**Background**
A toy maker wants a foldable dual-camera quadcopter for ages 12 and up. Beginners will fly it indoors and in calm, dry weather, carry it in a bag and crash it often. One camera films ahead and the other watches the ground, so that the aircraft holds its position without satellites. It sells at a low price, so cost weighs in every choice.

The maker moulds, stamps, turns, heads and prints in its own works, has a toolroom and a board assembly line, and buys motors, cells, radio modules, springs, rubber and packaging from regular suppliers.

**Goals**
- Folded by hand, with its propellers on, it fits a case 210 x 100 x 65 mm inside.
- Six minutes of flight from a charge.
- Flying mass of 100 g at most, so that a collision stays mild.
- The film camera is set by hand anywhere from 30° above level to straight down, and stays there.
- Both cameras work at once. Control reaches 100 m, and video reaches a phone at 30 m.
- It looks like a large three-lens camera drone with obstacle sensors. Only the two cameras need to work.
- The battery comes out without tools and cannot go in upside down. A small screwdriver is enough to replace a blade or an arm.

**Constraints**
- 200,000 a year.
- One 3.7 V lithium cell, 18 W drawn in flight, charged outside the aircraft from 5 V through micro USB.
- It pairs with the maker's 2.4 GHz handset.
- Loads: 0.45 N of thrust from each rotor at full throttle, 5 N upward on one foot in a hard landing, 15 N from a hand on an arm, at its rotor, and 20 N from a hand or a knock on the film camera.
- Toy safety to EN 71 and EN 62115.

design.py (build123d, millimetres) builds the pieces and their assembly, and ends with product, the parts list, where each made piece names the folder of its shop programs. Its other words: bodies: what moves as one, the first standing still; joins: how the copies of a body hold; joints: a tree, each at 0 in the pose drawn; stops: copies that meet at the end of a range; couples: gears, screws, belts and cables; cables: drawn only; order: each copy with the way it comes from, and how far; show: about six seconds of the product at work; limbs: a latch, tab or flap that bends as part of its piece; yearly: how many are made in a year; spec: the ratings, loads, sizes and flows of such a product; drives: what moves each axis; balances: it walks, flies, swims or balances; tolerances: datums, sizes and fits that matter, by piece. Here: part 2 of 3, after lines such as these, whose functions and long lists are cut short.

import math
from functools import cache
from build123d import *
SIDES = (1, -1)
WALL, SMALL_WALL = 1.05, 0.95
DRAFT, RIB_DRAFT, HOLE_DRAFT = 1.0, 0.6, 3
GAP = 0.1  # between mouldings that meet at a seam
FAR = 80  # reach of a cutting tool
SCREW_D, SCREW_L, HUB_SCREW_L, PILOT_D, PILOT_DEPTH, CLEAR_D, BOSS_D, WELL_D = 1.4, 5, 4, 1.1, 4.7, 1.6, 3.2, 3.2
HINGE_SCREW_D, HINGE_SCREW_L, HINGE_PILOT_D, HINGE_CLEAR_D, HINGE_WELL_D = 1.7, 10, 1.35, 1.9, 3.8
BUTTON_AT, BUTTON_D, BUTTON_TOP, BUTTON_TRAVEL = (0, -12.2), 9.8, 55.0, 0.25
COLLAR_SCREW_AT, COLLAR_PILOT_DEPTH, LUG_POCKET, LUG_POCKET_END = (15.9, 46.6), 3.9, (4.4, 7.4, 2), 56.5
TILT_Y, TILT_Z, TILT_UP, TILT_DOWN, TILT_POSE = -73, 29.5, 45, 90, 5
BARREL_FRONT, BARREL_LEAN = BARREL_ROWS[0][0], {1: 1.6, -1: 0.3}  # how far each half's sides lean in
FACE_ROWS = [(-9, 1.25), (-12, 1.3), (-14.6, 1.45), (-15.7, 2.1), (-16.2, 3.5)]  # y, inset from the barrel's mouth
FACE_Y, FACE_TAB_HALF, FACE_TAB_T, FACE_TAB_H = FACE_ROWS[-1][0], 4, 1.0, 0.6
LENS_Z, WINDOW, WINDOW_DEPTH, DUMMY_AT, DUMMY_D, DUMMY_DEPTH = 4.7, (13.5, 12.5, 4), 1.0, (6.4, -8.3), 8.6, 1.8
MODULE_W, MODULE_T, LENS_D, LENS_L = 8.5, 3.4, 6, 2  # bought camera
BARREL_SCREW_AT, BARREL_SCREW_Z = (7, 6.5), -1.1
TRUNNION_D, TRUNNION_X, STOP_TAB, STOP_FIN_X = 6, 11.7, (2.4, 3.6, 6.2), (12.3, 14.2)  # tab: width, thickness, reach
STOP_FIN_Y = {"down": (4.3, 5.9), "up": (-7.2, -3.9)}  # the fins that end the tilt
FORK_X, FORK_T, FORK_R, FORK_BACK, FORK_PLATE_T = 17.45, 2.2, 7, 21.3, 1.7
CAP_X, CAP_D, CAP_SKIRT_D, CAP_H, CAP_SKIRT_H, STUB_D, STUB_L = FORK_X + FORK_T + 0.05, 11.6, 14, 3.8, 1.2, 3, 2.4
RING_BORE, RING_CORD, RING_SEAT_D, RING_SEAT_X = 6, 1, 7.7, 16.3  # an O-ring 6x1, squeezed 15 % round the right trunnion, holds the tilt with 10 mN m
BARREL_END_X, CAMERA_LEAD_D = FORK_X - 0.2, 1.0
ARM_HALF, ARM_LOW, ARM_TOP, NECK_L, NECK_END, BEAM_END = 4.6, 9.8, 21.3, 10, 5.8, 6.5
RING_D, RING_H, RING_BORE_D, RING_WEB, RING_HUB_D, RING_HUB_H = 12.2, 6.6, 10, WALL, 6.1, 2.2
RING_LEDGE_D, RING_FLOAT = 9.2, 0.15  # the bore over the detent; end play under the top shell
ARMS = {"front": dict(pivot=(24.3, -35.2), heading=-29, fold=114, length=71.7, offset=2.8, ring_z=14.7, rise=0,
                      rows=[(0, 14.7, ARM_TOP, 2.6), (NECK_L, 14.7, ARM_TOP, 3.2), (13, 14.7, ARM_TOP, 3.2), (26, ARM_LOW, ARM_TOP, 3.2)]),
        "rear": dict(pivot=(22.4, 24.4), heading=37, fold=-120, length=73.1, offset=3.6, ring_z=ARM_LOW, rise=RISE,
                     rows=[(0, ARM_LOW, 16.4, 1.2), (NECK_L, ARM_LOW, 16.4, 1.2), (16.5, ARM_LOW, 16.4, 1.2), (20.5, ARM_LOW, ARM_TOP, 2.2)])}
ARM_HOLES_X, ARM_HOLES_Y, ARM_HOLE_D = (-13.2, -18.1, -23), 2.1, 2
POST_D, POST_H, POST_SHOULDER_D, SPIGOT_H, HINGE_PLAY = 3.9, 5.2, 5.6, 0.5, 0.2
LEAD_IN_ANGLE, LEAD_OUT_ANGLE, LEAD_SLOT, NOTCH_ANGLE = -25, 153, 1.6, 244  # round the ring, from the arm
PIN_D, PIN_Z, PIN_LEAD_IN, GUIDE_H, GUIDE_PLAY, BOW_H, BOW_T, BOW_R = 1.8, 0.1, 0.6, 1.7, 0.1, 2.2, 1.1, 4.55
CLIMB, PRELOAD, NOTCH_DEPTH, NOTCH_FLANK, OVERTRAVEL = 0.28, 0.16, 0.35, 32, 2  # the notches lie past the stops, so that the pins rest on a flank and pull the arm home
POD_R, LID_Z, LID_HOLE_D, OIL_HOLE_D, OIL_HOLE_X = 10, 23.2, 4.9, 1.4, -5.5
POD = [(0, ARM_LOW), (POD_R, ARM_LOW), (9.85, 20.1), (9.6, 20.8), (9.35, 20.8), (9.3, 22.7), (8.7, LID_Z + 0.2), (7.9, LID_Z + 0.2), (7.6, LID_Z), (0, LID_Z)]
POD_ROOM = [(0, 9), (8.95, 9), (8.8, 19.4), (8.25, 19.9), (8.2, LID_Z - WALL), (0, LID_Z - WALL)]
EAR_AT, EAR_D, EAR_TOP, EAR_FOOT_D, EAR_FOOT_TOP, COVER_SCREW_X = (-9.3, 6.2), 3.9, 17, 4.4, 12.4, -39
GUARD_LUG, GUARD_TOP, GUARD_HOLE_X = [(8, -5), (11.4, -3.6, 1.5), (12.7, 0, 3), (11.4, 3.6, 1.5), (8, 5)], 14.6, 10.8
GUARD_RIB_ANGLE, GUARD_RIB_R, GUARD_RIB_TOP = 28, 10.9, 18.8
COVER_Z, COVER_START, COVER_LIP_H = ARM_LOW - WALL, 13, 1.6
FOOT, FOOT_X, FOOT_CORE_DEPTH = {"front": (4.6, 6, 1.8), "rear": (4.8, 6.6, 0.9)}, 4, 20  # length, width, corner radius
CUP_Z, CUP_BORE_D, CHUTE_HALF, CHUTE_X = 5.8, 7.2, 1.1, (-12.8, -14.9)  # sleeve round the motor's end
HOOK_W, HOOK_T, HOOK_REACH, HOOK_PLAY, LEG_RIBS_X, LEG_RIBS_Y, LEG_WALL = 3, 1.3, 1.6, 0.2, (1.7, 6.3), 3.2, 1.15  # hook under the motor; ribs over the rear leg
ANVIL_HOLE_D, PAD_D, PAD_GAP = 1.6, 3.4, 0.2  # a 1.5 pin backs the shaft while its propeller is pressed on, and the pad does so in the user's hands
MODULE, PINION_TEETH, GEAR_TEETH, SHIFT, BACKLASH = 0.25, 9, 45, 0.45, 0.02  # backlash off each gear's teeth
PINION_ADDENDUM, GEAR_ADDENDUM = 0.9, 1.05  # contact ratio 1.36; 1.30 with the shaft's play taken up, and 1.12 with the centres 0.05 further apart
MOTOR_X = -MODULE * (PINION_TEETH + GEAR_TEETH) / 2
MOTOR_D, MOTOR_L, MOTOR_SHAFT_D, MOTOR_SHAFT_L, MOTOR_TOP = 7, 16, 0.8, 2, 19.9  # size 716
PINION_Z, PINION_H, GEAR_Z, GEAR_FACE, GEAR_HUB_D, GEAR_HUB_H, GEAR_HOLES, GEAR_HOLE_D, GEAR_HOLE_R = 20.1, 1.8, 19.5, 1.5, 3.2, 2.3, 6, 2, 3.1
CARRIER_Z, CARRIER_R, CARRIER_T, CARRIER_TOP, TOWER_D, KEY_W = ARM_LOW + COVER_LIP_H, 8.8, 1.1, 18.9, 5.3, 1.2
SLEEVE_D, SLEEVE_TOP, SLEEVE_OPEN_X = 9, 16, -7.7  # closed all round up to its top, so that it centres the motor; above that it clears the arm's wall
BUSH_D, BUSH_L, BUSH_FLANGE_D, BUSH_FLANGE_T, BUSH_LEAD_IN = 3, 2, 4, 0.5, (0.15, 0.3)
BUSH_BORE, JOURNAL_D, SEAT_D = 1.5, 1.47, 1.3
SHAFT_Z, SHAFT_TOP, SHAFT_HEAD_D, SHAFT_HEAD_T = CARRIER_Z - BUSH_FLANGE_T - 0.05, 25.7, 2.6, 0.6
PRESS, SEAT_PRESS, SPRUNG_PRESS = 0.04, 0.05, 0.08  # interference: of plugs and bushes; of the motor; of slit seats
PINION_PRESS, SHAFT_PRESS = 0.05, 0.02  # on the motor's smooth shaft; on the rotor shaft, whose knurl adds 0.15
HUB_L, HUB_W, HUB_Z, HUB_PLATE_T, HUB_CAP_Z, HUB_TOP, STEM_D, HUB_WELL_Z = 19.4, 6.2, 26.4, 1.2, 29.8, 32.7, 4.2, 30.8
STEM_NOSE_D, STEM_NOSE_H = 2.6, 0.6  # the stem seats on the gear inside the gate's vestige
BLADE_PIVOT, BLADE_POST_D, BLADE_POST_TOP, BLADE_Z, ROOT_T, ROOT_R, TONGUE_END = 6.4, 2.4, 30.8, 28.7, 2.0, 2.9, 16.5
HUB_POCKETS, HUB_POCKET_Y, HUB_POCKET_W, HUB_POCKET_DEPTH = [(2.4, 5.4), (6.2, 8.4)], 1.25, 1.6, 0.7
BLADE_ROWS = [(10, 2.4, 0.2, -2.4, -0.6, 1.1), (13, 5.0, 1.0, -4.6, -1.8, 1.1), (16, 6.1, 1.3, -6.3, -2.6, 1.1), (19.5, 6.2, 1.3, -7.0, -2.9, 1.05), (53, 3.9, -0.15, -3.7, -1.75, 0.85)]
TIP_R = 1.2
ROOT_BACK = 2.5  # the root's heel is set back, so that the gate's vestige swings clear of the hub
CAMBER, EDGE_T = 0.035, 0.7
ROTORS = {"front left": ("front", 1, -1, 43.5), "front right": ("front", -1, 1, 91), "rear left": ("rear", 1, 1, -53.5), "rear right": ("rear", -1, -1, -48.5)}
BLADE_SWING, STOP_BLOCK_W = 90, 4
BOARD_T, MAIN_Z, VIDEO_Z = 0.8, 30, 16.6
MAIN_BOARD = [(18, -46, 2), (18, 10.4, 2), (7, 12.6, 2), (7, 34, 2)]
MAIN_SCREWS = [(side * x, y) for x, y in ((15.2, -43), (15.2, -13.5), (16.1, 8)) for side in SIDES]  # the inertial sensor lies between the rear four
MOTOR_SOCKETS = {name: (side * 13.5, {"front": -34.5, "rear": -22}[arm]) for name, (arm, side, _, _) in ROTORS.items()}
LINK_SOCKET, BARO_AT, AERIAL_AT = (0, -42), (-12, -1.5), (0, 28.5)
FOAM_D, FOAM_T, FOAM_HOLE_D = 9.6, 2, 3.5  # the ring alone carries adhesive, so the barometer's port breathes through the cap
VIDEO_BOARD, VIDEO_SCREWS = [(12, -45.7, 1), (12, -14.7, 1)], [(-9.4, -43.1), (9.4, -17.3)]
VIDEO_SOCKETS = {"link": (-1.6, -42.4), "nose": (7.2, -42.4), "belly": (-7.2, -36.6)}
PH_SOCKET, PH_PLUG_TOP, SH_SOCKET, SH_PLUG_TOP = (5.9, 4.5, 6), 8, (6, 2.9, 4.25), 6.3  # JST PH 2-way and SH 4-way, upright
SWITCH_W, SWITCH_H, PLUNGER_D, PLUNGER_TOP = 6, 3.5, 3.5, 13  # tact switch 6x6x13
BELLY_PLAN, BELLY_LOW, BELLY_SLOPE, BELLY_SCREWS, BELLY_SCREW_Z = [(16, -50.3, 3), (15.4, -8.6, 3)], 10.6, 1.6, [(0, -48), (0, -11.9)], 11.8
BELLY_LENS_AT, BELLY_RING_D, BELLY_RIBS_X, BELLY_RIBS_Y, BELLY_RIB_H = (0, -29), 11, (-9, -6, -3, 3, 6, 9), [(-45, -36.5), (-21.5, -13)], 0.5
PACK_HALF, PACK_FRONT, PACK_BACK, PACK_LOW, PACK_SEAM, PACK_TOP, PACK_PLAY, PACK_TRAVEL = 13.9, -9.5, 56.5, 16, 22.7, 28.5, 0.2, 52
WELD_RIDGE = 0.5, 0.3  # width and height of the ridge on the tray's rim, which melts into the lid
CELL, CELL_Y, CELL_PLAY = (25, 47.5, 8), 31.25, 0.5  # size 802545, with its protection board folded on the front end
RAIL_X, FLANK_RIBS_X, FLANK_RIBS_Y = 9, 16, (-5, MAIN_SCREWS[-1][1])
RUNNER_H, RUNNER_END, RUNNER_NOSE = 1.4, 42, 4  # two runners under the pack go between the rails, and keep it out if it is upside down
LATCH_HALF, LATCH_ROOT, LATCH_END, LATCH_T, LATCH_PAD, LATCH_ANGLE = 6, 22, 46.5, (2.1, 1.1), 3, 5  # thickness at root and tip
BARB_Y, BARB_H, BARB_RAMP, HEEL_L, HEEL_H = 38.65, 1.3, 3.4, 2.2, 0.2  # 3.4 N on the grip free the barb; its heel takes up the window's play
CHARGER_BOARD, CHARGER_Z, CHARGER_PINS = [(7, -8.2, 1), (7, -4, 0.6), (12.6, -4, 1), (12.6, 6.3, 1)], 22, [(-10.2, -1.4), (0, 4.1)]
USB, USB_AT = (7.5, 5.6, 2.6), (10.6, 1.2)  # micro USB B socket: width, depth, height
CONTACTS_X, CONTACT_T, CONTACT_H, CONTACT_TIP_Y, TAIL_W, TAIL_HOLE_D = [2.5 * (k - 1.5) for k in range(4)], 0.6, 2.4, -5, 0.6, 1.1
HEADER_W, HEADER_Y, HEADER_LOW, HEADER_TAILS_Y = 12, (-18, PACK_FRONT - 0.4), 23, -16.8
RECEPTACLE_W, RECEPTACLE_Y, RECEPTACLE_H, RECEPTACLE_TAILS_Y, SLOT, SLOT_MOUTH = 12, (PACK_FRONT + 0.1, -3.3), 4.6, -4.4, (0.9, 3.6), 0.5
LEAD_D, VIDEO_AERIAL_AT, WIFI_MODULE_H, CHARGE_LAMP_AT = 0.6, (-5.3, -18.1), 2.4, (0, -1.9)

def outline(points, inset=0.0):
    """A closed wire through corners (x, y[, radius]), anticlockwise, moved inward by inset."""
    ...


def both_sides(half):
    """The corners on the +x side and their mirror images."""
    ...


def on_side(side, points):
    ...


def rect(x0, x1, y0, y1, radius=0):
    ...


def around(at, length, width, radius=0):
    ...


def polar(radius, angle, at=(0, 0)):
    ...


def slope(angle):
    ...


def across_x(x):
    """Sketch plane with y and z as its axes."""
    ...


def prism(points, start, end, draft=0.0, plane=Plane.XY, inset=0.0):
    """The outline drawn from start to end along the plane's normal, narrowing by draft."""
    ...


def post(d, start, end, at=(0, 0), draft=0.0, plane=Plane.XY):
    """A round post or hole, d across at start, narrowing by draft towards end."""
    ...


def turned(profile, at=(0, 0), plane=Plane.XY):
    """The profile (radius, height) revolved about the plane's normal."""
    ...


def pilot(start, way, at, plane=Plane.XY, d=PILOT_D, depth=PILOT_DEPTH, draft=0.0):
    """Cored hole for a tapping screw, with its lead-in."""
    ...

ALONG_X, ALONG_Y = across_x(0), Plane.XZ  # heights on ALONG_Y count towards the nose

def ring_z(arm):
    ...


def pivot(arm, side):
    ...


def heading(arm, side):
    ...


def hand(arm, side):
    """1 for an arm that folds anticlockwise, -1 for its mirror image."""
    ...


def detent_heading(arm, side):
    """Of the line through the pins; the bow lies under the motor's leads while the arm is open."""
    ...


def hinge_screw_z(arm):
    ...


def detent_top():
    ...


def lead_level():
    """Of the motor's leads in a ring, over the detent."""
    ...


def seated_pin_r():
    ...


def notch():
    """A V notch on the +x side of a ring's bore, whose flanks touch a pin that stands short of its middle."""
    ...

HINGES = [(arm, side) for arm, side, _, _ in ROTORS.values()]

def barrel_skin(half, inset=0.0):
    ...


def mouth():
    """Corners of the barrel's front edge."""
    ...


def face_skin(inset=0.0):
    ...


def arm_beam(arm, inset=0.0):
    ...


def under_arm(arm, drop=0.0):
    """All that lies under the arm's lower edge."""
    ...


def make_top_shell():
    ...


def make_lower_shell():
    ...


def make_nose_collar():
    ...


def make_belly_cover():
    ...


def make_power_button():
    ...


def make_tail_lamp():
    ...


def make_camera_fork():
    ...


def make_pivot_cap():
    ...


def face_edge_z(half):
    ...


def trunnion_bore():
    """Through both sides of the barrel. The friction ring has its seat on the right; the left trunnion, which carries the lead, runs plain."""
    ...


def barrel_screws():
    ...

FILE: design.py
def barrel_half(half):
    back, edge, screws = FACE_ROWS[0][0], face_edge_z(half), barrel_screws()
    with BuildPart() as room:
        add(barrel_skin(half, SMALL_WALL))
        for at in screws:
            add(post(BOSS_D if half > 0 else WELL_D + 2 * SMALL_WALL, 0, half * 20, at, -RIB_DRAFT), mode=Mode.SUBTRACT)
        add(prism(rect(-FACE_TAB_HALF - 1.2, FACE_TAB_HALF + 1.2, BARREL_FRONT - 1, back + GAP + WALL), edge - half * 0.8, half * 20), mode=Mode.SUBTRACT)  # seat of the face's tab
        add(prism(mouth(), -back - GAP, -BARREL_FRONT + 2, plane=ALONG_Y, inset=FACE_ROWS[0][1] - GAP / 2) & prism(rect(-6, 6, -20, 0), half * 10, half * 20))
        add(prism(rect(-FACE_TAB_HALF - GAP, FACE_TAB_HALF + GAP, back - FACE_TAB_T - GAP, back + GAP), edge - half, edge + half * (FACE_TAB_H + GAP)))
        if half < 0:  # fins that the fork's tabs meet
            for side in SIDES:
                add(prism(rect(side * STOP_FIN_X[0], side * 20, *STOP_FIN_Y["down"]), -STOP_TAB[1] / 2 - 0.02, -20, -RIB_DRAFT), mode=Mode.SUBTRACT)
                add(prism(rect(side * STOP_FIN_X[0], side * 20, *STOP_FIN_Y["up"]), 0, -20, -RIB_DRAFT), mode=Mode.SUBTRACT)
    with BuildPart() as shell:
        add(barrel_skin(half))
        add([post(RING_SEAT_D + 2 * WALL, side * (RING_SEAT_X - 0.6), side * BARREL_END_X, plane=ALONG_X) & prism(around((0, 0), FAR, FAR), 0, half * 10) for side in SIDES])
        add(room.part, mode=Mode.SUBTRACT)
        add(trunnion_bore(), mode=Mode.SUBTRACT)
        for at in screws:
            if half > 0:
                add(pilot(0, 1, at), mode=Mode.SUBTRACT)
            else:
                add([post(WELL_D, BARREL_SCREW_Z, -20, at, -RIB_DRAFT), post(CLEAR_D, -2, 1, at)], mode=Mode.SUBTRACT)
        if half < 0:
            lift = (STOP_TAB[1] / 2 + 0.02) / math.cos(math.radians(90 - TILT_UP))
            heel, toe = STOP_FIN_Y["up"]
            crest = [(heel, 0), (toe, 0), *[(y, min(-y, 5.4) * slope(90 - TILT_UP) - lift) for y in (toe, -5.4, -6.5)]]
            add([prism(crest, side * STOP_FIN_X[0], side * STOP_FIN_X[1], plane=ALONG_X) for side in SIDES])
    return shell.part


def make_barrel_top():
    return barrel_half(1)


def make_barrel_bottom():
    return barrel_half(-1)


def lens_seat_y():
    return FACE_Y + WINDOW_DEPTH + 2.2


def make_camera_face():
    front, back, lens = -FACE_Y, -FACE_ROWS[0][0], (0, LENS_Z)
    dummies = [(side * DUMMY_AT[0], DUMMY_AT[1]) for side in SIDES]
    with BuildPart() as room:
        add(face_skin(WALL))
        add(prism(around(lens, WINDOW[0] + 2 * WALL, WINDOW[1] + 2 * WALL, WINDOW[2] + WALL), front - WINDOW_DEPTH - WALL, front + 1, plane=ALONG_Y), mode=Mode.SUBTRACT)
        add(prism(around(lens, MODULE_W + 2 * WALL + 0.1, MODULE_W + 2 * WALL + 0.1, 1), -lens_seat_y() - 1.5, front, plane=ALONG_Y), mode=Mode.SUBTRACT)
        add([post(DUMMY_D + 1, front - DUMMY_DEPTH - WALL, front + 1, at, -15, ALONG_Y) for at in dummies], mode=Mode.SUBTRACT)
    with BuildPart() as face:
        add(face_skin())
        add(room.part, mode=Mode.SUBTRACT)
        for half in SIDES:
            edge = face_edge_z(half)
            add(prism(rect(-FACE_TAB_HALF, FACE_TAB_HALF, edge - half * 0.5, edge + half * FACE_TAB_H), back, back + FACE_TAB_T, plane=ALONG_Y))
        add(prism(around(lens, *WINDOW), front - WINDOW_DEPTH, front + 1, -15, ALONG_Y, inset=0.3), mode=Mode.SUBTRACT)
        add(prism(around(lens, MODULE_W + 0.1, MODULE_W + 0.1), -lens_seat_y(), 0, plane=ALONG_Y), mode=Mode.SUBTRACT)
        add(post(LENS_D + 0.3, 0, front + 1, lens, plane=ALONG_Y), mode=Mode.SUBTRACT)
        r, floor = DUMMY_D / 2, front - DUMMY_DEPTH
        add([turned([(0, floor + 0.7), (1.4, floor + 0.5), (2.5, floor), (r - 0.7, floor), (r + 0.4, front + 1), (0, front + 1)], at, ALONG_Y) for at in dummies], mode=Mode.SUBTRACT)
    return face.part


def make_camera_module():
    """Bought. It looks along +z from its seat at z = 0."""
    with BuildPart() as module:
        Box(MODULE_W, MODULE_W, MODULE_T, align=(Align.CENTER, Align.CENTER, Align.MAX))
        add(turned([(0, 0), (LENS_D / 2, 0), (LENS_D / 2, LENS_L - 0.6), (2, LENS_L - 0.6), (1.4, LENS_L - 1), (0.8, LENS_L - 0.8), (0, LENS_L - 0.7)]))
    return module.part


def make_friction_ring():
    with BuildPart() as ring:
        Torus((RING_BORE + RING_CORD) / 2, RING_CORD / 2)
    return ring.part


# Arms

def arm_screws():
    """In the two ears, in the beam, and outboard in the lug."""
    return [(EAR_AT[0], side * EAR_AT[1]) for side in SIDES] + [(COVER_SCREW_X, 0), (GUARD_HOLE_X, 0)]


def ring_centre(arm):
    return -ARMS[arm]["length"], ARMS[arm]["offset"]


def lead_slots(arm):
    """Where the motor's leads enter and leave the ring."""
    low = ARMS[arm]["ring_z"]
    return [Pos(*ring_centre(arm)) * Rot(0, 0, angle) * prism(rect(4, reach, -LEAD_SLOT / 2, LEAD_SLOT / 2), low - 1, low + lead_level() + LEAD_D / 2 + 0.1, RIB_DRAFT)
            for angle, reach in ((LEAD_IN_ANGLE, 8.5), (LEAD_OUT_ANGLE, 7))]


def arm_holes():
    """The six vents, and the lid's holes for the hub and for oiling the gears."""
    vents = [post(ARM_HOLE_D, ARM_TOP + 0.1, ARM_TOP - 2.3, (x, side * ARM_HOLES_Y), HOLE_DRAFT) for x in ARM_HOLES_X for side in SIDES]
    return vents + [post(d, LID_Z + 0.1, LID_Z - WALL - 0.1, (x, 0), HOLE_DRAFT) for d, x in ((LID_HOLE_D, 0), (OIL_HOLE_D, OIL_HOLE_X))]


def drive_room(more=0.0):
    """For the carrier's sleeve, the motor and the pinion."""
    pinion_d = MODULE * (PINION_TEETH + 2 * (SHIFT + PINION_ADDENDUM))
    return [post(d + 2 * more, 9 - more, top + more, (MOTOR_X, 0), RIB_DRAFT) for d, top in ((SLEEVE_D + 0.3, SLEEVE_TOP + 0.2), (MOTOR_D + 0.5, MOTOR_TOP + 0.2), (pinion_d + 0.7, LID_Z - WALL))]


@cache
def arm_shell(arm):
    low, at, swing = ARMS[arm]["ring_z"], ring_centre(arm), abs(ARMS[arm]["fold"])
    top, web = low + RING_H, low + RING_H - RING_WEB
    with BuildPart() as room:
        add([arm_beam(arm, WALL), turned(POD_ROOM), *drive_room()])
        add(post(BOSS_D - 0.2, ARM_LOW, ARM_TOP, (COVER_SCREW_X, 0), -RIB_DRAFT), mode=Mode.SUBTRACT)
        for angle, foot in ((0, CARRIER_Z), (100, CARRIER_Z + CARRIER_T), (-100, CARRIER_Z + CARRIER_T)):  # the carrier's key and stops
            add(Rot(0, 0, angle) * prism(rect(8.1, 11, -KEY_W / 2 + 0.1, KEY_W / 2 - 0.1), foot, LID_Z, -RIB_DRAFT), mode=Mode.SUBTRACT)
    with BuildPart() as shell:
        add([arm_beam(arm), turned(POD), turned([(0, low), (RING_D / 2, low), (RING_D / 2 - 0.1, top - 0.3), (RING_D / 2 - 0.4, top), (0, top)], at)])
        for side in SIDES:
            add(turned([(0, ARM_LOW), (EAR_FOOT_D / 2, ARM_LOW), (EAR_FOOT_D / 2 - 0.05, EAR_FOOT_TOP), (EAR_D / 2, EAR_FOOT_TOP + 0.5), (EAR_D / 2 - 0.1, EAR_TOP - 0.6), (EAR_D / 2 - 0.7, EAR_TOP),
                        (0, EAR_TOP)], (EAR_AT[0], side * EAR_AT[1])))
            add(Rot(0, 0, side * GUARD_RIB_ANGLE) * prism(rect(9, GUARD_RIB_R, -0.8, 0.8), ARM_LOW, GUARD_RIB_TOP, DRAFT))
        add(prism(GUARD_LUG, ARM_LOW, GUARD_TOP, DRAFT))  # socket for a propeller guard
        add(room.part, mode=Mode.SUBTRACT)
        bore, ledge = RING_BORE_D / 2, low + detent_top() + 0.2
        add(turned([(0, low), (bore + 0.25, low), (bore + 0.04, low + 0.3), (bore, ledge), (RING_LEDGE_D / 2, ledge), (RING_LEDGE_D / 2 - 0.03, web), (0, web)], at)
            - post(RING_HUB_D, top - RING_HUB_H, top, at), mode=Mode.SUBTRACT)
        add(turned([(0, low), (POST_D / 2 + 0.35, low), (POST_D / 2 + 0.35, top - RING_HUB_H), (POST_D / 2 + 0.05, top - RING_HUB_H + 0.3), (POST_D / 2 + 0.05, top + 1), (0, top + 1)], at), mode=Mode.SUBTRACT)
        add(lead_slots(arm), mode=Mode.SUBTRACT)
        for end in SIDES:  # a pair of notches for open and one for folded
            add([Pos(*at) * Rot(0, 0, NOTCH_ANGLE + end * (swing / 2 + OVERTRAVEL) + turn) * prism(notch(), ledge, low, -RIB_DRAFT) for turn in (0, 180)], mode=Mode.SUBTRACT)
        add([pilot(ARM_LOW, 1, screw, draft=RIB_DRAFT) for screw in arm_screws()], mode=Mode.SUBTRACT)
        add(arm_holes(), mode=Mode.SUBTRACT)
        add(post(1.3, GUARD_TOP + 0.1, GUARD_TOP - 0.6, (GUARD_HOLE_X, 0)), mode=Mode.SUBTRACT)
    return shell.part


def mirrored(part):
    with BuildPart() as other:
        add(part)
        mirror(about=Plane.XZ, mode=Mode.REPLACE)
    return other.part


def make_front_left_arm():
    return arm_shell("front")


def make_front_right_arm():
    return mirrored(arm_shell("front"))


def make_rear_right_arm():
    return arm_shell("rear")


def make_rear_left_arm():
    return mirrored(arm_shell("rear"))


def motor_cup(wall):
    """The sleeve round the motor's end with the chute for its leads; wall 0 gives the room inside."""
    top, half = COVER_Z + 0.5 if wall else ARM_LOW + 1, CHUTE_HALF + wall
    chute = [Pos(0, 0, z) * outline(rect(x - 1.2 * wall, MOTOR_X, -half - more, half + more, 0.6)) for z, x, more in ((CUP_Z, CHUTE_X[0], 0), (top, CHUTE_X[1], 0.08))]
    return [post(CUP_BORE_D + 2 * wall, CUP_Z, top, (MOTOR_X, 0), -DRAFT), Solid.make_loft(chute, ruled=True)]


def hook_strip(low, start=0.0):
    return prism(rect(MOTOR_X + start, 0, -HOOK_W / 2, HOOK_W / 2), low, CUP_Z + 0.5)


def hook_top():
    return MOTOR_TOP - MOTOR_L - HOOK_PLAY


def pod_cover(arm):
    start, sole, (length, width, radius) = COVER_START - ARMS[arm]["length"], -ARMS[arm]["rise"], FOOT[arm]
    foot, hollow, lip_top = around((FOOT_X, 0), *FOOT[arm]), around((FOOT_X, 0), length, width, radius * (radius > WALL)), ARM_LOW + COVER_LIP_H
    with BuildPart() as cover:
        with BuildSketch():
            with Locations((start, 0)):
                Rectangle(-start, 2 * ARM_HALF, align=(Align.MIN, Align.CENTER))
        extrude(amount=ARM_TOP)
        add(under_arm(arm), mode=Mode.INTERSECT)
        add(under_arm(arm, ARM_LOW - COVER_Z), mode=Mode.SUBTRACT)
        add([post(2 * POD_R, ARM_LOW, COVER_Z, draft=HOLE_DRAFT), *[post(EAR_FOOT_D, ARM_LOW, COVER_Z, at, DRAFT) for at in arm_screws()[:2]], prism(GUARD_LUG, ARM_LOW, COVER_Z, DRAFT)])
        lip = post(2 * CARRIER_R, ARM_LOW, lip_top, draft=DRAFT) - post(2 * (CARRIER_R - WALL), lip_top, ARM_LOW, draft=DRAFT)
        add(lip - prism(around((-POD_R, 0), 8, 2 * POD_R), ARM_LOW, lip_top))  # locates the cover and presses the carrier home
        with BuildSketch(Plane.XY.offset(ARM_LOW)):
            with Locations([(COVER_SCREW_X + 8, side * (ARM_HALF - WALL - 0.15 - WALL / 2)) for side in SIDES]):
                Rectangle(8, WALL)
        extrude(amount=1)
        add(motor_cup(WALL))
        r, toe = CUP_BORE_D / 2, hook_top()  # the hook keeps the motor in mesh on a hard landing
        add(turned([(0, toe - HOOK_T), (r + WALL - 0.4, toe - HOOK_T), (r + WALL - 0.05, toe), (r + WALL - 0.02, CUP_Z + 0.3), (r, CUP_Z + 0.3), (r, toe), (0, toe)], (MOTOR_X, 0)) & hook_strip(0, r - HOOK_REACH))
        add(prism(foot, sole, COVER_Z + 0.1, -RIB_DRAFT))
        add(motor_cup(0), mode=Mode.SUBTRACT)
        floor = max(sole + WALL, ARM_LOW - FOOT_CORE_DEPTH)
        add(prism(hollow, floor, ARM_LOW + 0.1, -RIB_DRAFT, inset=LEG_WALL - (floor - sole) * slope(RIB_DRAFT)), mode=Mode.SUBTRACT)
        if arm == "rear":  # the long leg is cored from both ends, and ribs carry its knocks to the lip
            add(prism(hollow, sole - 0.1, floor - WALL, RIB_DRAFT, inset=WALL), mode=Mode.SUBTRACT)
            with BuildSketch(Plane.XY.offset(ARM_LOW)):
                with Locations([(x, 0) for x in LEG_RIBS_X]):
                    Rectangle(LEG_WALL, 2 * POD_R)
                with Locations([(FOOT_X, side * LEG_RIBS_Y) for side in SIDES]):
                    Rectangle(14, LEG_WALL)
                Circle(CARRIER_R - WALL / 2, mode=Mode.INTERSECT)
                Rectangle(2 * FOOT_X, 2 * LEG_RIBS_Y - LEG_WALL, mode=Mode.SUBTRACT)
            extrude(amount=COVER_LIP_H - 0.2)
        add(post(PAD_D, ARM_LOW, SHAFT_Z - SHAFT_HEAD_T - PAD_GAP))
        add([post(ANVIL_HOLE_D, COVER_Z - 0.1, SHAFT_Z), *[post(CLEAR_D, COVER_Z - 0.1, ARM_LOW + 0.1, at) for at in arm_screws()]], mode=Mode.SUBTRACT)
    return cover.part


def make_front_pod_cover():
    return pod_cover("front")


def make_rear_pod_cover():
    return pod_cover("rear")


def make_detent():
    """Drawn free, with its pins on the x axis. It is sprung into the ring before the arm goes on its post, and keeps the leads in."""
    x, r, clear = seated_pin_r() + PRELOAD, PIN_D / 2, PIN_D / 2 + WALL + 0.35
    with BuildPart() as detent:
        with BuildSketch(Plane.XY.offset(detent_top())):
            Circle(BOW_R)
            Circle(BOW_R - BOW_T, mode=Mode.SUBTRACT)
        extrude(amount=-detent_top())
        side_view = [(0, GUIDE_H), (clear, GUIDE_H, 0.4), (clear + 0.3, SPIGOT_H), (FAR, SPIGOT_H), (FAR, FAR), (0, FAR)]  # it rides on the forks, and is deeper between them
        add(prism(side_view, -FAR, FAR, plane=ALONG_X), mode=Mode.INTERSECT)
        add([turned([(0, PIN_Z), (r - 0.25, PIN_Z), (r, PIN_Z + 0.3), (r, detent_top() - PIN_LEAD_IN), (r - 0.35, detent_top()), (0, detent_top())], (end * x, 0)) for end in SIDES])
    return detent.part


# Rotor drive

def motor_bore():
    r = (MOTOR_D - SEAT_PRESS) / 2
    return turned([(0, 0), (r + 0.3, 0), (r + 0.3, CARRIER_Z), (r + 0.04, CARRIER_Z + 0.4), (r, CARRIER_Z + 2.2), (r, MOTOR_TOP), (0, MOTOR_TOP)], (MOTOR_X, 0))


def make_motor_carrier():
    motor, flange_top = (MOTOR_X, 0), CARRIER_Z + CARRIER_T
    with BuildPart() as carrier:
        add([post(2 * CARRIER_R, CARRIER_Z, flange_top, draft=DRAFT), post(TOWER_D, CARRIER_Z, CARRIER_TOP, draft=RIB_DRAFT), post(SLEEVE_D, CARRIER_Z, CARRIER_TOP, motor, RIB_DRAFT) & post(2 * CARRIER_R - 0.1, CARRIER_Z, CARRIER_TOP, draft=DRAFT)])
        add(prism(rect(-20, SLEEVE_OPEN_X, -10, 10), 0, 30, -RIB_DRAFT, inset=CARRIER_Z * slope(RIB_DRAFT)), mode=Mode.SUBTRACT)
        add(post(SLEEVE_D, CARRIER_Z, SLEEVE_TOP, motor, RIB_DRAFT))
        for side in SIDES:  # lips that stop the motor
            add(prism(rect(MOTOR_X + 0.1, MOTOR_X + 1.3, side * 2.7, side * 4.45), CARRIER_TOP - 1, MOTOR_TOP + 0.8))
        add(motor_bore(), mode=Mode.SUBTRACT)
        r = (BUSH_D - PRESS) / 2
        add(turned([(0, CARRIER_Z), (r + 0.2, CARRIER_Z), (r, CARRIER_Z + 0.3), (r, CARRIER_Z + BUSH_L + 0.3), (r - 0.15, CARRIER_Z + BUSH_L + 0.6), (r - 0.2, CARRIER_TOP - BUSH_L - 0.6),
                    (r, CARRIER_TOP - BUSH_L - 0.3), (r, CARRIER_TOP - 0.3), (r + 0.2, CARRIER_TOP), (0, CARRIER_TOP)]), mode=Mode.SUBTRACT)
        with BuildSketch(Plane.XY.offset(CARRIER_Z)):
            with Locations((CARRIER_R, 0)):
                Rectangle(1.8, KEY_W)
        extrude(amount=CARRIER_T, mode=Mode.SUBTRACT)
        add([post(3.8, flange_top, CARRIER_Z, polar(5, angle)) for angle in (-70, 0, 70)], mode=Mode.SUBTRACT)  # air for the motor
    return carrier.part


def tooth_outline(teeth, shift, addendum):
    """Involute spur teeth, 20 degrees, each flank in two arcs; tooth 1 points to +x."""
    pitch, pressure = MODULE * teeth / 2, math.radians(20)
    base, tip, root = pitch * math.cos(pressure), pitch + MODULE * (addendum + shift), pitch - MODULE * (1.25 - shift)
    involute = lambda angle: math.tan(angle) - angle
    half = lambda r: math.degrees((math.pi / 2 + 2 * shift * math.tan(pressure)) / teeth - BACKLASH / 2 / pitch + involute(pressure) - involute(math.acos(min(base / r, 1))))
    flank = lambda points: [Edge.make_three_point_arc(*points[k:k + 3]) for k in (0, 2)]
    edges, radii = [], [math.hypot(base, math.sqrt(tip ** 2 - base ** 2) * k / 4) for k in range(5)]
    for k in range(teeth):
        middle, step = 360 * k / teeth, 360 / teeth
        up, down = ([Vector(polar(r, middle + way * half(r))) for r in radii] for way in (-1, 1))
        edges += [Edge.make_line(polar(root, middle - half(base)), up[0]), *flank(up), Edge.make_line(up[-1], down[-1]), *flank(down[::-1]),
                  Edge.make_line(down[0], polar(root, middle + half(base))), Edge.make_line(polar(root, middle + half(base)), polar(root, middle + step - half(base)))]
    return Face(Wire(edges))


def press_bore(d, length, press=SHAFT_PRESS):
    """A bore for a press fit, with a lead-in at z = 0."""
    r = (d - press) / 2
    return turned([(0, 0), (r + 0.12, 0), (r, 0.2), (r, length), (0, length)])


def make_pinion():
    with BuildPart() as pinion:
        extrude(tooth_outline(PINION_TEETH, SHIFT, PINION_ADDENDUM), PINION_H, dir=(0, 0, 1))
        add(press_bore(MOTOR_SHAFT_D, PINION_H, PINION_PRESS), mode=Mode.SUBTRACT)
    return pinion.part


def make_rotor_gear():
    with BuildPart() as gear:
        extrude(Pos(0, 0, GEAR_HUB_H) * tooth_outline(GEAR_TEETH, -SHIFT, GEAR_ADDENDUM), GEAR_FACE, dir=(0, 0, -1))
        Cylinder(GEAR_HUB_D / 2, GEAR_HUB_H, align=(Align.CENTER, Align.CENTER, Align.MIN))
        with PolarLocations(GEAR_HOLE_R, GEAR_HOLES):
            Cylinder(GEAR_HOLE_D / 2, 3 * GEAR_HUB_H, mode=Mode.SUBTRACT)
        add(press_bore(SEAT_D, GEAR_HUB_H), mode=Mode.SUBTRACT)
    return gear.part


def shaft_profile():
    """From the face under the head: the journal, then the knurled seat of gear and hub."""
    step, tip, head = GEAR_Z - SHAFT_Z, SHAFT_TOP - SHAFT_Z, SHAFT_HEAD_D / 2
    return [(0, -SHAFT_HEAD_T), (head - 0.2, -SHAFT_HEAD_T), (head, 0.2 - SHAFT_HEAD_T), (head, 0), (JOURNAL_D / 2, 0), (JOURNAL_D / 2, step - 0.05),
            (SEAT_D / 2, step + 0.1), (SEAT_D / 2, tip - 0.3), (SEAT_D / 2 - 0.2, tip), (0, tip)]


def make_rotor_shaft():
    with BuildPart() as shaft:
        with BuildSketch(Plane.XZ):
            Polygon(*shaft_profile(), align=None)
        revolve(axis=Axis.Z)
    return shaft.part


def make_bush():
    """Bought."""
    with BuildPart() as bush:
        with BuildSketch(Plane.XZ):
            Polygon((BUSH_BORE / 2, -BUSH_FLANGE_T), (BUSH_FLANGE_D / 2, -BUSH_FLANGE_T), (BUSH_FLANGE_D / 2, 0), (BUSH_D / 2, 0), (BUSH_D / 2, BUSH_L - BUSH_LEAD_IN[1]),
                    (BUSH_D / 2 - BUSH_LEAD_IN[0], BUSH_L), (BUSH_BORE / 2, BUSH_L), align=None)
        revolve(axis=Axis.Z)
    return bush.part


def make_motor_can():
    """Bought. The front face is at z = 0; the leads leave the side of the end cap."""
    r = MOTOR_D / 2
    with BuildPart() as can:
        add(turned([(0, -MOTOR_L), (r - 0.4, -MOTOR_L), (r - 0.1, 0.3 - MOTOR_L), (r - 0.1, 1.4 - MOTOR_L), (r, 1.4 - MOTOR_L), (r, -0.2), (r - 0.2, 0),
                    (MOTOR_SHAFT_D / 2 + 0.02, 0), (MOTOR_SHAFT_D / 2 + 0.02, -2), (2.6, -2), (2.6, 3 - MOTOR_L), (0, 3 - MOTOR_L)]))
    return can.part


def make_motor_armature():
    r = MOTOR_SHAFT_D / 2
    with BuildPart() as armature:
        add(turned([(0, 3.1 - MOTOR_L), (2.5, 3.1 - MOTOR_L), (2.5, -2.1), (r, -2.1), (r, MOTOR_SHAFT_L - 0.1), (r - 0.1, MOTOR_SHAFT_L), (0, MOTOR_SHAFT_L)]))
    return armature.part


# Propeller

def make_hub():
    stem_low, stem_r = GEAR_Z + GEAR_HUB_H, STEM_D / 2
    with BuildPart() as hub:
        with BuildSketch(Plane.XY.offset(HUB_Z)):
            SlotOverall(HUB_L, HUB_W)
        extrude(amount=HUB_PLATE_T)
        add(turned([(0, stem_low), (STEM_NOSE_D / 2, stem_low), (STEM_NOSE_D / 2, stem_low + STEM_NOSE_H), (stem_r - 0.1, stem_low + STEM_NOSE_H),
                    (stem_r, HUB_Z - 1.6), (stem_r + 0.7, HUB_Z + 0.1), (0, HUB_Z + 0.1)]))
        with BuildSketch(Plane.XY.offset(HUB_Z + HUB_PLATE_T)):  # block whose corners stop the blades
            Rectangle(2 * (BLADE_PIVOT - ROOT_R - 0.02), STOP_BLOCK_W)
            with Locations([(end * BLADE_PIVOT, 0) for end in SIDES]):
                Circle(ROOT_R + 0.2, mode=Mode.SUBTRACT)
        extrude(amount=HUB_CAP_Z - HUB_Z - HUB_PLATE_T)
        r = BLADE_POST_D / 2
        add([turned([(0, HUB_Z + 0.1), (r, HUB_Z + 0.1), (r, BLADE_POST_TOP - 0.3), (r - 0.3, BLADE_POST_TOP), (0, BLADE_POST_TOP)], (end * BLADE_PIVOT, 0)) for end in SIDES])
        add(Pos(0, 0, stem_low) * press_bore(SEAT_D, SHAFT_TOP + 0.2 - stem_low), mode=Mode.SUBTRACT)
        add(pilot(HUB_CAP_Z, -1, (0, 0), depth=HUB_CAP_Z - HUB_WELL_Z + HUB_SCREW_L + 0.5), mode=Mode.SUBTRACT)
    return hub.part


def make_hub_cap():
    with BuildPart() as cap:
        with BuildSketch(Plane.XY.offset(HUB_CAP_Z)):
            SlotOverall(HUB_L, HUB_W)
        extrude(amount=HUB_TOP - HUB_CAP_Z, taper=DRAFT)
        chamfer(cap.edges().group_by(Axis.Z)[-1], 0.3)
        with BuildSketch(Plane.XY.offset(HUB_TOP)):
            for near, far in HUB_POCKETS:
                with GridLocations(near + far, 2 * HUB_POCKET_Y, 2, 2):
                    Rectangle(far - near, HUB_POCKET_W)
            SlotOverall(HUB_L - 1.8, HUB_W - 1.8, mode=Mode.INTERSECT)
        extrude(amount=-HUB_POCKET_DEPTH, taper=HOLE_DRAFT, mode=Mode.SUBTRACT)
        add([post(WELL_D - 0.2, HUB_WELL_Z, HUB_TOP + 1, draft=-DRAFT), post(CLEAR_D, HUB_WELL_Z, HUB_CAP_Z)], mode=Mode.SUBTRACT)
        add([post(BLADE_POST_D + 0.15, HUB_CAP_Z, BLADE_POST_TOP + 0.1, (end * BLADE_PIVOT, 0)) for end in SIDES], mode=Mode.SUBTRACT)
    return cap.part


def camber_points(row, lift_edge=0.0, lift_middle=0.0):
    """Leading edge, middle and trailing edge of a blade section, as (y, z)."""
    _, lead_y, lead_z, trail_y, trail_z, _ = row
    middle = ((lead_y + trail_y) / 2, (lead_z + trail_z) / 2 + CAMBER * (lead_y - trail_y) + lift_middle)
    return (lead_y, lead_z + lift_edge), middle, (trail_y, trail_z + lift_edge)


@cache
def make_blade_anticlockwise():
    sections = []
    for row in BLADE_ROWS:
        upper, lower = (camber_points(row, way * EDGE_T / 2, way * row[5] / 2) for way in SIDES)
        edges = [Edge.make_three_point_arc(*upper), Edge.make_line(upper[2], lower[2]), Edge.make_three_point_arc(*lower[::-1]), Edge.make_line(lower[0], upper[0])]
        sections.append(across_x(row[0] - BLADE_PIVOT) * Wire(edges))
    with BuildPart() as blade:
        add([Solid.make_loft(sections[:-1]), Solid.make_loft(sections[-2:], ruled=True)])
        tip, lead_y, _, trail_y, _, _ = BLADE_ROWS[-1]
        with BuildSketch(Plane.XY.offset(-5)):
            with Locations((tip - BLADE_PIVOT - TIP_R, (lead_y + trail_y) / 2)):
                Rectangle(5, 20, align=(Align.MIN, Align.CENTER))
                RectangleRounded(2 * TIP_R + 0.1, lead_y - trail_y + 0.24, TIP_R, mode=Mode.SUBTRACT)
        extrude(amount=10, mode=Mode.SUBTRACT)
        tongue = TONGUE_END - BLADE_PIVOT
        root = [(-ROOT_BACK, -ROOT_R, ROOT_BACK - 0.05), (4, -ROOT_R, 6), (tongue, -1.9, 1.7), (tongue, 1.9, 1.7), (4, ROOT_R, 6), (-ROOT_BACK, ROOT_R, ROOT_BACK - 0.05)]
        add([prism(root, 0, way * ROOT_T / 2, DRAFT) for way in SIDES])
        add(post(BLADE_POST_D + 0.2, -ROOT_T, ROOT_T), mode=Mode.SUBTRACT)
    return blade.part


def make_blade_clockwise():
    return mirrored(make_blade_anticlockwise())


# Battery

def pack_plan():
    return [(-PACK_HALF, PACK_FRONT, 1.6), (PACK_HALF, PACK_FRONT, 1.6), (PACK_HALF, PACK_BACK, 2.5), (-PACK_HALF, PACK_BACK, 2.5)]

def pack_openings():
    """Notches in the lid for the connector and the charging socket."""
    return [prism(around((0, PACK_FRONT), RECEPTACLE_W + 0.3, 2.2), PACK_SEAM - 0.1, PACK_TOP - SMALL_WALL),
            prism(around((PACK_HALF, USB_AT[1]), 2.2, USB[0] + 0.4), PACK_SEAM - 0.1, CHARGER_Z + BOARD_T + USB[2] + 0.2)]


def runner(side):
    """Its nose is tapered from the side and from below."""
    outer, front, low = RAIL_X - WALL / 2 - PACK_PLAY, PACK_FRONT + 0.3, PACK_LOW - RUNNER_H
    plan = [(outer - SMALL_WALL - 0.8, front), (outer - 0.8, front), (outer, front + RUNNER_NOSE), (outer, RUNNER_END), (outer - SMALL_WALL, RUNNER_END), (outer - SMALL_WALL, front + RUNNER_NOSE)]
    side_view = [(front - 1, PACK_LOW - 0.5), (front + RUNNER_NOSE / 2, low), (FAR, low), (FAR, PACK_LOW + 0.1), (front - 1, PACK_LOW + 0.1)]
    return prism(on_side(side, plan), 0, PACK_SEAM) & prism(side_view, -FAR, FAR, plane=ALONG_X)


def weld_ridge():
    (width, height), middle = WELD_RIDGE, SMALL_WALL / 2
    outer, inner = (prism(pack_plan(), PACK_SEAM, PACK_SEAM + height, way * 30, inset=middle - way * width / 2) for way in SIDES)
    return outer - inner - pack_openings()


def make_battery_tray():
    floor = PACK_LOW + SMALL_WALL
    with BuildPart() as tray:
        add(prism(pack_plan(), PACK_SEAM, PACK_LOW, RIB_DRAFT))
        add(prism(pack_plan(), PACK_SEAM, floor, RIB_DRAFT, inset=SMALL_WALL), mode=Mode.SUBTRACT)
        for at in CHARGER_PINS:
            add([post(2.6, CHARGER_Z, floor - 0.1, at, -RIB_DRAFT), post(1.4, CHARGER_Z, CHARGER_Z + BOARD_T + 0.5, at)])
        add([post(1.8, CHARGER_Z, floor - 0.1, at, -RIB_DRAFT) for at in (USB_AT, (0, RECEPTACLE_TAILS_Y - 2.5))])
        add(prism(around((0, CELL_Y - CELL[1] / 2 - CELL_PLAY - SMALL_WALL / 2), CELL[0] / 2, SMALL_WALL), floor - 0.1, floor + 2.5))  # keeps the cell off the board
        add([runner(side) for side in SIDES])
        add(weld_ridge())
    return tray.part


def make_battery_lid():
    roof, cell_top, inside = PACK_TOP - SMALL_WALL, PACK_LOW + SMALL_WALL + CELL[2], PACK_HALF - SMALL_WALL
    root_z, tip_z, pad = PACK_TOP - LATCH_T[0], PACK_TOP - LATCH_T[1], LATCH_ROOT - LATCH_PAD
    with BuildPart() as lid:
        add(prism(pack_plan(), PACK_SEAM, PACK_TOP, RIB_DRAFT))
        add(prism(pack_plan(), PACK_SEAM, roof, RIB_DRAFT, inset=SMALL_WALL), mode=Mode.SUBTRACT)
        for at in CHARGER_PINS:
            add(post(3.2, CHARGER_Z + BOARD_T, roof + 0.1, at, -RIB_DRAFT))
            add(post(1.55, CHARGER_Z, CHARGER_Z + BOARD_T + 1, at), mode=Mode.SUBTRACT)
        for side in SIDES:  # ribs over the cell, with room for it to swell; tongues that locate the lid in the tray
            add(prism(around((side * (LATCH_HALF + 2), CELL_Y), SMALL_WALL, CELL[1] / 2), cell_top + 0.6, roof + 0.1))
            add(prism(rect(side * (inside - 1), side * (inside - 0.08), PACK_FRONT + 1.8, PACK_FRONT + 4.8), PACK_SEAM - 1, roof + 0.1, -RIB_DRAFT, inset=0.02))
            add(prism(rect(side * (inside - 0.5), side * (PACK_HALF - 0.4), PACK_FRONT + 1.9, PACK_FRONT + 4.7), PACK_SEAM, roof + 0.1, -RIB_DRAFT))
        add(prism([(pad - 2, roof), (pad, root_z), (LATCH_ROOT, root_z), (LATCH_ROOT, roof + 0.1), (pad - 2, roof + 0.1)], -inside - 0.3, inside + 0.3, plane=ALONG_X))
        add(prism([(LATCH_ROOT, root_z), (BARB_Y - BARB_RAMP, root_z + 0.4), (LATCH_END, tip_z), (LATCH_END, roof + 0.1), (LATCH_ROOT, roof + 0.1)], -LATCH_HALF, LATCH_HALF, plane=ALONG_X))
        with BuildSketch(Plane.XY.offset(roof)):  # the slot that frees the latch
            with Locations((0, LATCH_ROOT)):
                Rectangle(2 * LATCH_HALF + 2, LATCH_END + 1 - LATCH_ROOT, align=(Align.CENTER, Align.MIN))
                Rectangle(2 * LATCH_HALF, LATCH_END - LATCH_ROOT, align=(Align.CENTER, Align.MIN), mode=Mode.SUBTRACT)
        extrude(amount=SMALL_WALL, mode=Mode.SUBTRACT)
        barb = [(-BARB_RAMP, 0), (HEEL_L, 0), (HEEL_L - 0.5, HEEL_H), (0, HEEL_H), (0, BARB_H), (-0.5, BARB_H)]
        add(prism([(BARB_Y + y, PACK_TOP + z) for y, z in barb], 1 - LATCH_HALF, LATCH_HALF - 1, plane=ALONG_X))
        add([prism(around((0, LATCH_END - back), 2 * LATCH_HALF - 2, 1), PACK_TOP, PACK_TOP + high) for back, high in ((0.8, 2.2), (3, 1.4))])  # thumb grip; the finger lands on the lid before the latch meets the cell
        add([*pack_openings(), post(1.5, roof - 0.1, PACK_TOP + 1, CHARGE_LAMP_AT)], mode=Mode.SUBTRACT)
    return lid.part


def make_cell():
    with BuildPart() as cell:
        Box(*CELL, align=(Align.CENTER, Align.CENTER, Align.MIN))
        fillet(cell.edges(), 1.5)
    return cell.part


def contact_z():
    return CHARGER_Z + BOARD_T + RECEPTACLE_H / 2


def tails(y, start, end):
    return [prism(around((x, y), TAIL_W, TAIL_W), start, end) for x in CONTACTS_X]


def make_battery_header():
    """Bought. It hangs under the main board, with its blades towards the tail."""
    low, high, root = contact_z() - CONTACT_H / 2, contact_z() + CONTACT_H / 2, HEADER_Y[1] - 0.1
    blade = [(root, low), (CONTACT_TIP_Y, low, 0.9), (CONTACT_TIP_Y, high, 0.9), (root, high)]
    with BuildPart() as header:
        add(prism(rect(-HEADER_W / 2, HEADER_W / 2, *HEADER_Y, 0.5), HEADER_LOW, MAIN_Z))
        add([prism(blade, x - CONTACT_T / 2, x + CONTACT_T / 2, plane=ALONG_X) for x in CONTACTS_X])
        add(tails(HEADER_TAILS_Y, MAIN_Z, MAIN_Z + BOARD_T + 0.8))
    return header.part


def make_battery_receptacle():
    """Bought. Each slot has a funnel, and narrows to the blade at its sprung contact."""
    (front, back), low, wide, nip = RECEPTACLE_Y, CHARGER_Z + BOARD_T, SLOT[0] / 2, CONTACT_T / 2
    slot = both_sides([(wide + SLOT_MOUTH, front), (wide, front + 0.9), (wide, front + 1.2), (nip, front + 1.6), (nip, front + 2), (wide, front + 2.4), (wide, CONTACT_TIP_Y + 0.6)])
    with BuildPart() as receptacle:
        add(prism(rect(-RECEPTACLE_W / 2, RECEPTACLE_W / 2, front, back), low, low + RECEPTACLE_H))
        add([Pos(x, 0, contact_z()) * prism(slot, -SLOT[1] / 2, SLOT[1] / 2) for x in CONTACTS_X], mode=Mode.SUBTRACT)
        add(tails(RECEPTACLE_TAILS_Y, low, CHARGER_Z - 0.8))
    return receptacle.part


# Boards, and the bought parts on them

def bare_board(half, holes):
    with BuildPart() as board:
        extrude(Face(outline(both_sides(half))), BOARD_T, dir=(0, 0, 1))
        for at, d in holes:
            with Locations(at):
                Cylinder(d / 2, 4 * BOARD_T, mode=Mode.SUBTRACT)
    return board.part


def make_main_board():
    return bare_board(MAIN_BOARD, [(at, CLEAR_D) for at in MAIN_SCREWS] + [((x, HEADER_TAILS_Y), TAIL_HOLE_D) for x in CONTACTS_X])


def make_video_board():
    return bare_board(VIDEO_BOARD, [(at, CLEAR_D) for at in VIDEO_SCREWS])


def make_charger_board():
    return bare_board(CHARGER_BOARD, [(at, CLEAR_D) for at in CHARGER_PINS] + [((x, RECEPTACLE_TAILS_Y), TAIL_HOLE_D) for x in CONTACTS_X])


def make_barometer_foam():
    with BuildPart() as foam:
        with BuildSketch():
            Circle(FOAM_D / 2)
            Circle(FOAM_HOLE_D / 2, mode=Mode.SUBTRACT)
        extrude(amount=FOAM_T)
    return foam.part


def make_foam_cap():
    with BuildPart() as cap:
        with BuildSketch():
            Circle(FOAM_D / 2)
        extrude(amount=FOAM_T)
    return cap.part


def plug_section(size, tight=0.0):
    length, width, _ = size
    return [prism(around((0, 0), length - 1 + tight, width - 1 + tight), 1, 20), prism(around((0, width / 2 - 0.3), 1.2, 0.6), 1, 20)]  # the rib is its key


def socket(size):
    with BuildPart() as housing:
        Box(*size, align=(Align.CENTER, Align.CENTER, Align.MIN))
        add(plug_section(size), mode=Mode.SUBTRACT)
    return housing.part


def plug(size, top):
    with BuildPart() as housing:
        add(plug_section(size, PRESS))
        add(prism(around((0, 0), 20, 20), size[2], 30), mode=Mode.SUBTRACT)
        add(prism(around((0, 0), size[0], size[1] - 0.4), size[2], top))
    return housing.part


def make_motor_socket():
    return socket(PH_SOCKET)


def make_motor_plug():
    return plug(PH_SOCKET, PH_PLUG_TOP)


def make_signal_socket():
    return socket(SH_SOCKET)


def make_signal_plug():
    return plug(SH_SOCKET, SH_PLUG_TOP)


def make_usb_socket():
    """Micro USB B, mouth towards +x: 6.9 x 1.85 inside."""
    with BuildPart() as usb:
        Box(USB[1], USB[0], USB[2], align=(Align.CENTER, Align.CENTER, Align.MIN))
        add(prism(both_sides([(2.7, 0.4), (3.45, 1.15), (3.45, 2.25)]), USB[1] / 2 - 3.6, USB[1], plane=ALONG_X), mode=Mode.SUBTRACT)
        add(prism(around((0, 1.65), 5, 0.6), -1, USB[1] / 2 - 0.8, plane=ALONG_X))
    return usb.part


def make_switch_body():
    with BuildPart() as body:
        Box(SWITCH_W, SWITCH_W, SWITCH_H, align=(Align.CENTER, Align.CENTER, Align.MIN))
        add(post(PLUNGER_D + 0.1, 1 - BUTTON_TRAVEL, SWITCH_H), mode=Mode.SUBTRACT)
    return body.part


def make_switch_plunger():
    with BuildPart() as plunger:
        add(post(PLUNGER_D, 1, PLUNGER_TOP))
    return plunger.part


def tapping_screw(d, length):
    head, height = 1.9 * d, 0.83 * d
    with BuildPart() as screw:
        add(turned([(0, -length), (0.1 * d, -length), (d / 2, 0.8 * d - length), (d / 2, 0), (head / 2, 0), (head / 2, 0.58 * height), (0.35 * head, height), (0, height)]))
        with Locations((0, 0, height)):
            for turn in (0, 90):
                Box(d, 0.25 * d, 0.7 * d, rotation=(0, 0, turn), mode=Mode.SUBTRACT)
    return screw.part


def make_screw():
    return tapping_screw(SCREW_D, SCREW_L)


def make_hub_screw():
    return tapping_screw(SCREW_D, HUB_SCREW_L)


def make_hinge_screw():
    return tapping_screw(HINGE_SCREW_D, HINGE_SCREW_L)


# Places

def pod_place(name):
    arm, side = ROTORS[name][:2]
    return Pos(*pivot(arm, side), ARMS[arm]["rise"]) * Rot(0, 0, heading(arm, side)) * Pos(ARMS[arm]["length"], -hand(arm, side) * ARMS[arm]["offset"], 0)


def propeller_place(name):
    return Pos(pod_place(name).position) * Rot(0, 0, ROTORS[name][3])


def blade_places(name):
    return [propeller_place(name) * Rot(0, 0, turn) * Pos(BLADE_PIVOT, 0, BLADE_Z) for turn in (0, 180)]


UPWARD = Rot(180, 0, 0)  # a screw driven from below
FORK_PLACE = Pos(0, TILT_Y, TILT_Z)
CAMERA_PLACE = FORK_PLACE * Rot(-TILT_POSE, 0, 0)
MAIN_TOP, VIDEO_TOP, CHARGER_TOP = MAIN_Z + BOARD_T, VIDEO_Z + BOARD_T, CHARGER_Z + BOARD_T
PODS = [pod_place(name) for name in ROTORS]
MOTOR_PLUG_PLACES = [Pos(*at, MAIN_TOP) * Rot(0, 0, 90) for at in MOTOR_SOCKETS.values()]
SIGNAL_PLUG_PLACES = [Pos(*LINK_SOCKET, MAIN_TOP), *[Pos(*at, VIDEO_TOP) for at in VIDEO_SOCKETS.values()]]

if __name__ == "__main__":
    screw, hinge_screw, hub_screw, detent, bush = make_screw(), make_hinge_screw(), make_hub_screw(), make_detent(), make_bush()
    carrier, can, armature, pinion, gear, shaft = make_motor_carrier(), make_motor_can(), make_motor_armature(), make_pinion(), make_rotor_gear(), make_rotor_shaft()
    hub, hub_cap, anticlockwise, clockwise = make_hub(), make_hub_cap(), make_blade_anticlockwise(), make_blade_clockwise()
    front_cover, rear_cover, cap, module = make_front_pod_cover(), make_rear_pod_cover(), make_pivot_cap(), make_camera_module()
    motor_socket, motor_plug, signal_socket, signal_plug = make_motor_socket(), make_motor_plug(), make_signal_socket(), make_signal_plug()
    assembly = Compound(children=[
        Location() * make_lower_shell(),  # Lower shell-1
        Location() * make_top_shell(),  # Top shell-1
        Location() * make_nose_collar(),  # Nose collar-1
        Location() * make_belly_cover(),  # Belly cover-1
        Location() * make_tail_lamp(),  # Tail lamp-1
        Pos(*BUTTON_AT) * make_power_button(),  # Power button-1
        FORK_PLACE * make_camera_fork(),  # Camera fork-1
        *[FORK_PLACE * Rot(0, side * 90, 0) * Pos(0, 0, CAP_X) * cap for side in SIDES],  # Pivot cap
        FORK_PLACE * Rot(0, -90, 0) * Pos(0, 0, (FORK_X + RING_SEAT_X) / 2) * make_friction_ring(),  # Friction ring-1
        CAMERA_PLACE * make_barrel_top(),  # Barrel top-1
        CAMERA_PLACE * make_barrel_bottom(),  # Barrel bottom-1
        CAMERA_PLACE * make_camera_face(),  # Camera face-1
        CAMERA_PLACE * Pos(0, lens_seat_y(), LENS_Z) * Rot(90, 0, 0) * module,  # Camera module-1
        Pos(*BELLY_LENS_AT, BELLY_LOW + SMALL_WALL) * UPWARD * module,  # Camera module-2
        PODS[0] * make_front_left_arm(),  # Front left arm-1
        PODS[1] * make_front_right_arm(),  # Front right arm-1
        PODS[2] * make_rear_left_arm(),  # Rear left arm-1
        PODS[3] * make_rear_right_arm(),  # Rear right arm-1
        *[pod * front_cover for pod in PODS[:2]],  # Front pod cover
        *[pod * rear_cover for pod in PODS[2:]],  # Rear pod cover
        *[Pos(*pivot(arm, side), ring_z(arm)) * Rot(0, 0, detent_heading(arm, side)) * detent for arm, side in HINGES],  # Detent
        *[pod * carrier for pod in PODS],  # Motor carrier
        *[pod * place * bush for pod in PODS for place in (Pos(0, 0, CARRIER_Z), Pos(0, 0, CARRIER_TOP) * UPWARD)],  # Bush
        *[pod * Pos(MOTOR_X, 0, MOTOR_TOP) * can for pod in PODS],  # Motor can
        *[pod * Pos(MOTOR_X, 0, MOTOR_TOP) * armature for pod in PODS],  # Motor armature
        *[pod * Pos(MOTOR_X, 0, PINION_Z) * pinion for pod in PODS],  # Pinion
        *[pod * Pos(0, 0, SHAFT_Z) * shaft for pod in PODS],  # Rotor shaft
        *[pod * Pos(0, 0, GEAR_Z) * gear for pod in PODS],  # Rotor gear
        *[propeller_place(name) * hub for name in ROTORS],  # Hub
        *[propeller_place(name) * hub_cap for name in ROTORS],  # Hub cap
        *[place * clockwise for name in ROTORS if ROTORS[name][2] < 0 for place in blade_places(name)],  # Blade clockwise
        *[place * anticlockwise for name in ROTORS if ROTORS[name][2] > 0 for place in blade_places(name)],  # Blade anticlockwise
        Pos(0, 0, MAIN_Z) * make_main_board(),  # Main board-1
        Pos(0, 0, VIDEO_Z) * make_video_board(),  # Video board-1
        Pos(*BARO_AT, MAIN_TOP) * make_barometer_foam(),  # Barometer foam-1
        Pos(*BARO_AT, MAIN_TOP + FOAM_T) * make_foam_cap(),  # Foam cap-1
        Pos(*BUTTON_AT, MAIN_TOP) * make_switch_body(),  # Switch body-1
        Pos(*BUTTON_AT, MAIN_TOP) * make_switch_plunger(),  # Switch plunger-1
        *[place * motor_socket for place in MOTOR_PLUG_PLACES],  # Motor socket
        *[place * motor_plug for place in MOTOR_PLUG_PLACES],  # Motor plug
        *[place * signal_socket for place in SIGNAL_PLUG_PLACES],  # Signal socket
        *[place * signal_plug for place in SIGNAL_PLUG_PLACES],  # Signal plug
        Location() * make_battery_header(),  # Battery header-1
        Location() * make_battery_tray(),  # Battery tray-1
        Location() * make_battery_lid(),  # Battery lid-1
        Pos(0, CELL_Y, PACK_LOW + SMALL_WALL) * make_cell(),  # Cell-1
        Pos(0, 0, CHARGER_Z) * make_charger_board(),  # Charger board-1
        Pos(*USB_AT, CHARGER_TOP) * make_usb_socket(),  # USB socket-1
        Location() * make_battery_receptacle(),  # Battery receptacle-1
        *[pod * Pos(*at, COVER_Z) * UPWARD * screw for pod in PODS for at in arm_screws()],  # Screw
        *[Pos(*at, MAIN_TOP) * screw for at in MAIN_SCREWS],  # Screw
        *[Pos(*at, VIDEO_TOP) * screw for at in VIDEO_SCREWS],  # Screw
        *[Pos(*at, BELLY_SCREW_Z) * UPWARD * screw for at in BELLY_SCREWS],  # Screw
        *[CAMERA_PLACE * Pos(*at, BARREL_SCREW_Z) * UPWARD * screw for at in barrel_screws()],  # Screw
        *[Pos(side * COLLAR_SCREW_AT[0], TILT_Y + FORK_BACK, COLLAR_SCREW_AT[1]) * Rot(-90, 0, 0) * screw for side in SIDES],  # Screw
        *[Pos(*pivot(arm, side), hinge_screw_z(arm)) * UPWARD * hinge_screw for arm, side in HINGES],  # Hinge screw
        *[pod * Pos(0, 0, HUB_WELL_Z) * hub_screw for pod in PODS],  # Hub screw
    ])


# The product

def point(place, *at):
    return [round(v, 3) for v in (place * Pos(*at)).position]


def lead(d, finish, stops):
    """A cable through (body, point) stops, running on smoothly at each."""
    spots = [Vector(*at) for _, at in stops]
    ways = [((here - before).normalized() if here != before else Vector()) + ((after - here).normalized() if after != here else Vector())
            for before, here, after in zip(spots[:1] + spots[:-1], spots, spots[1:] + spots[-1:])]
    return {"d": d, "finish": finish, "through": [[body, [round(v, 2) for v in spot], [round(v, 3) for v in way.normalized()]] for (body, _), spot, way in zip(stops, spots, ways)]}
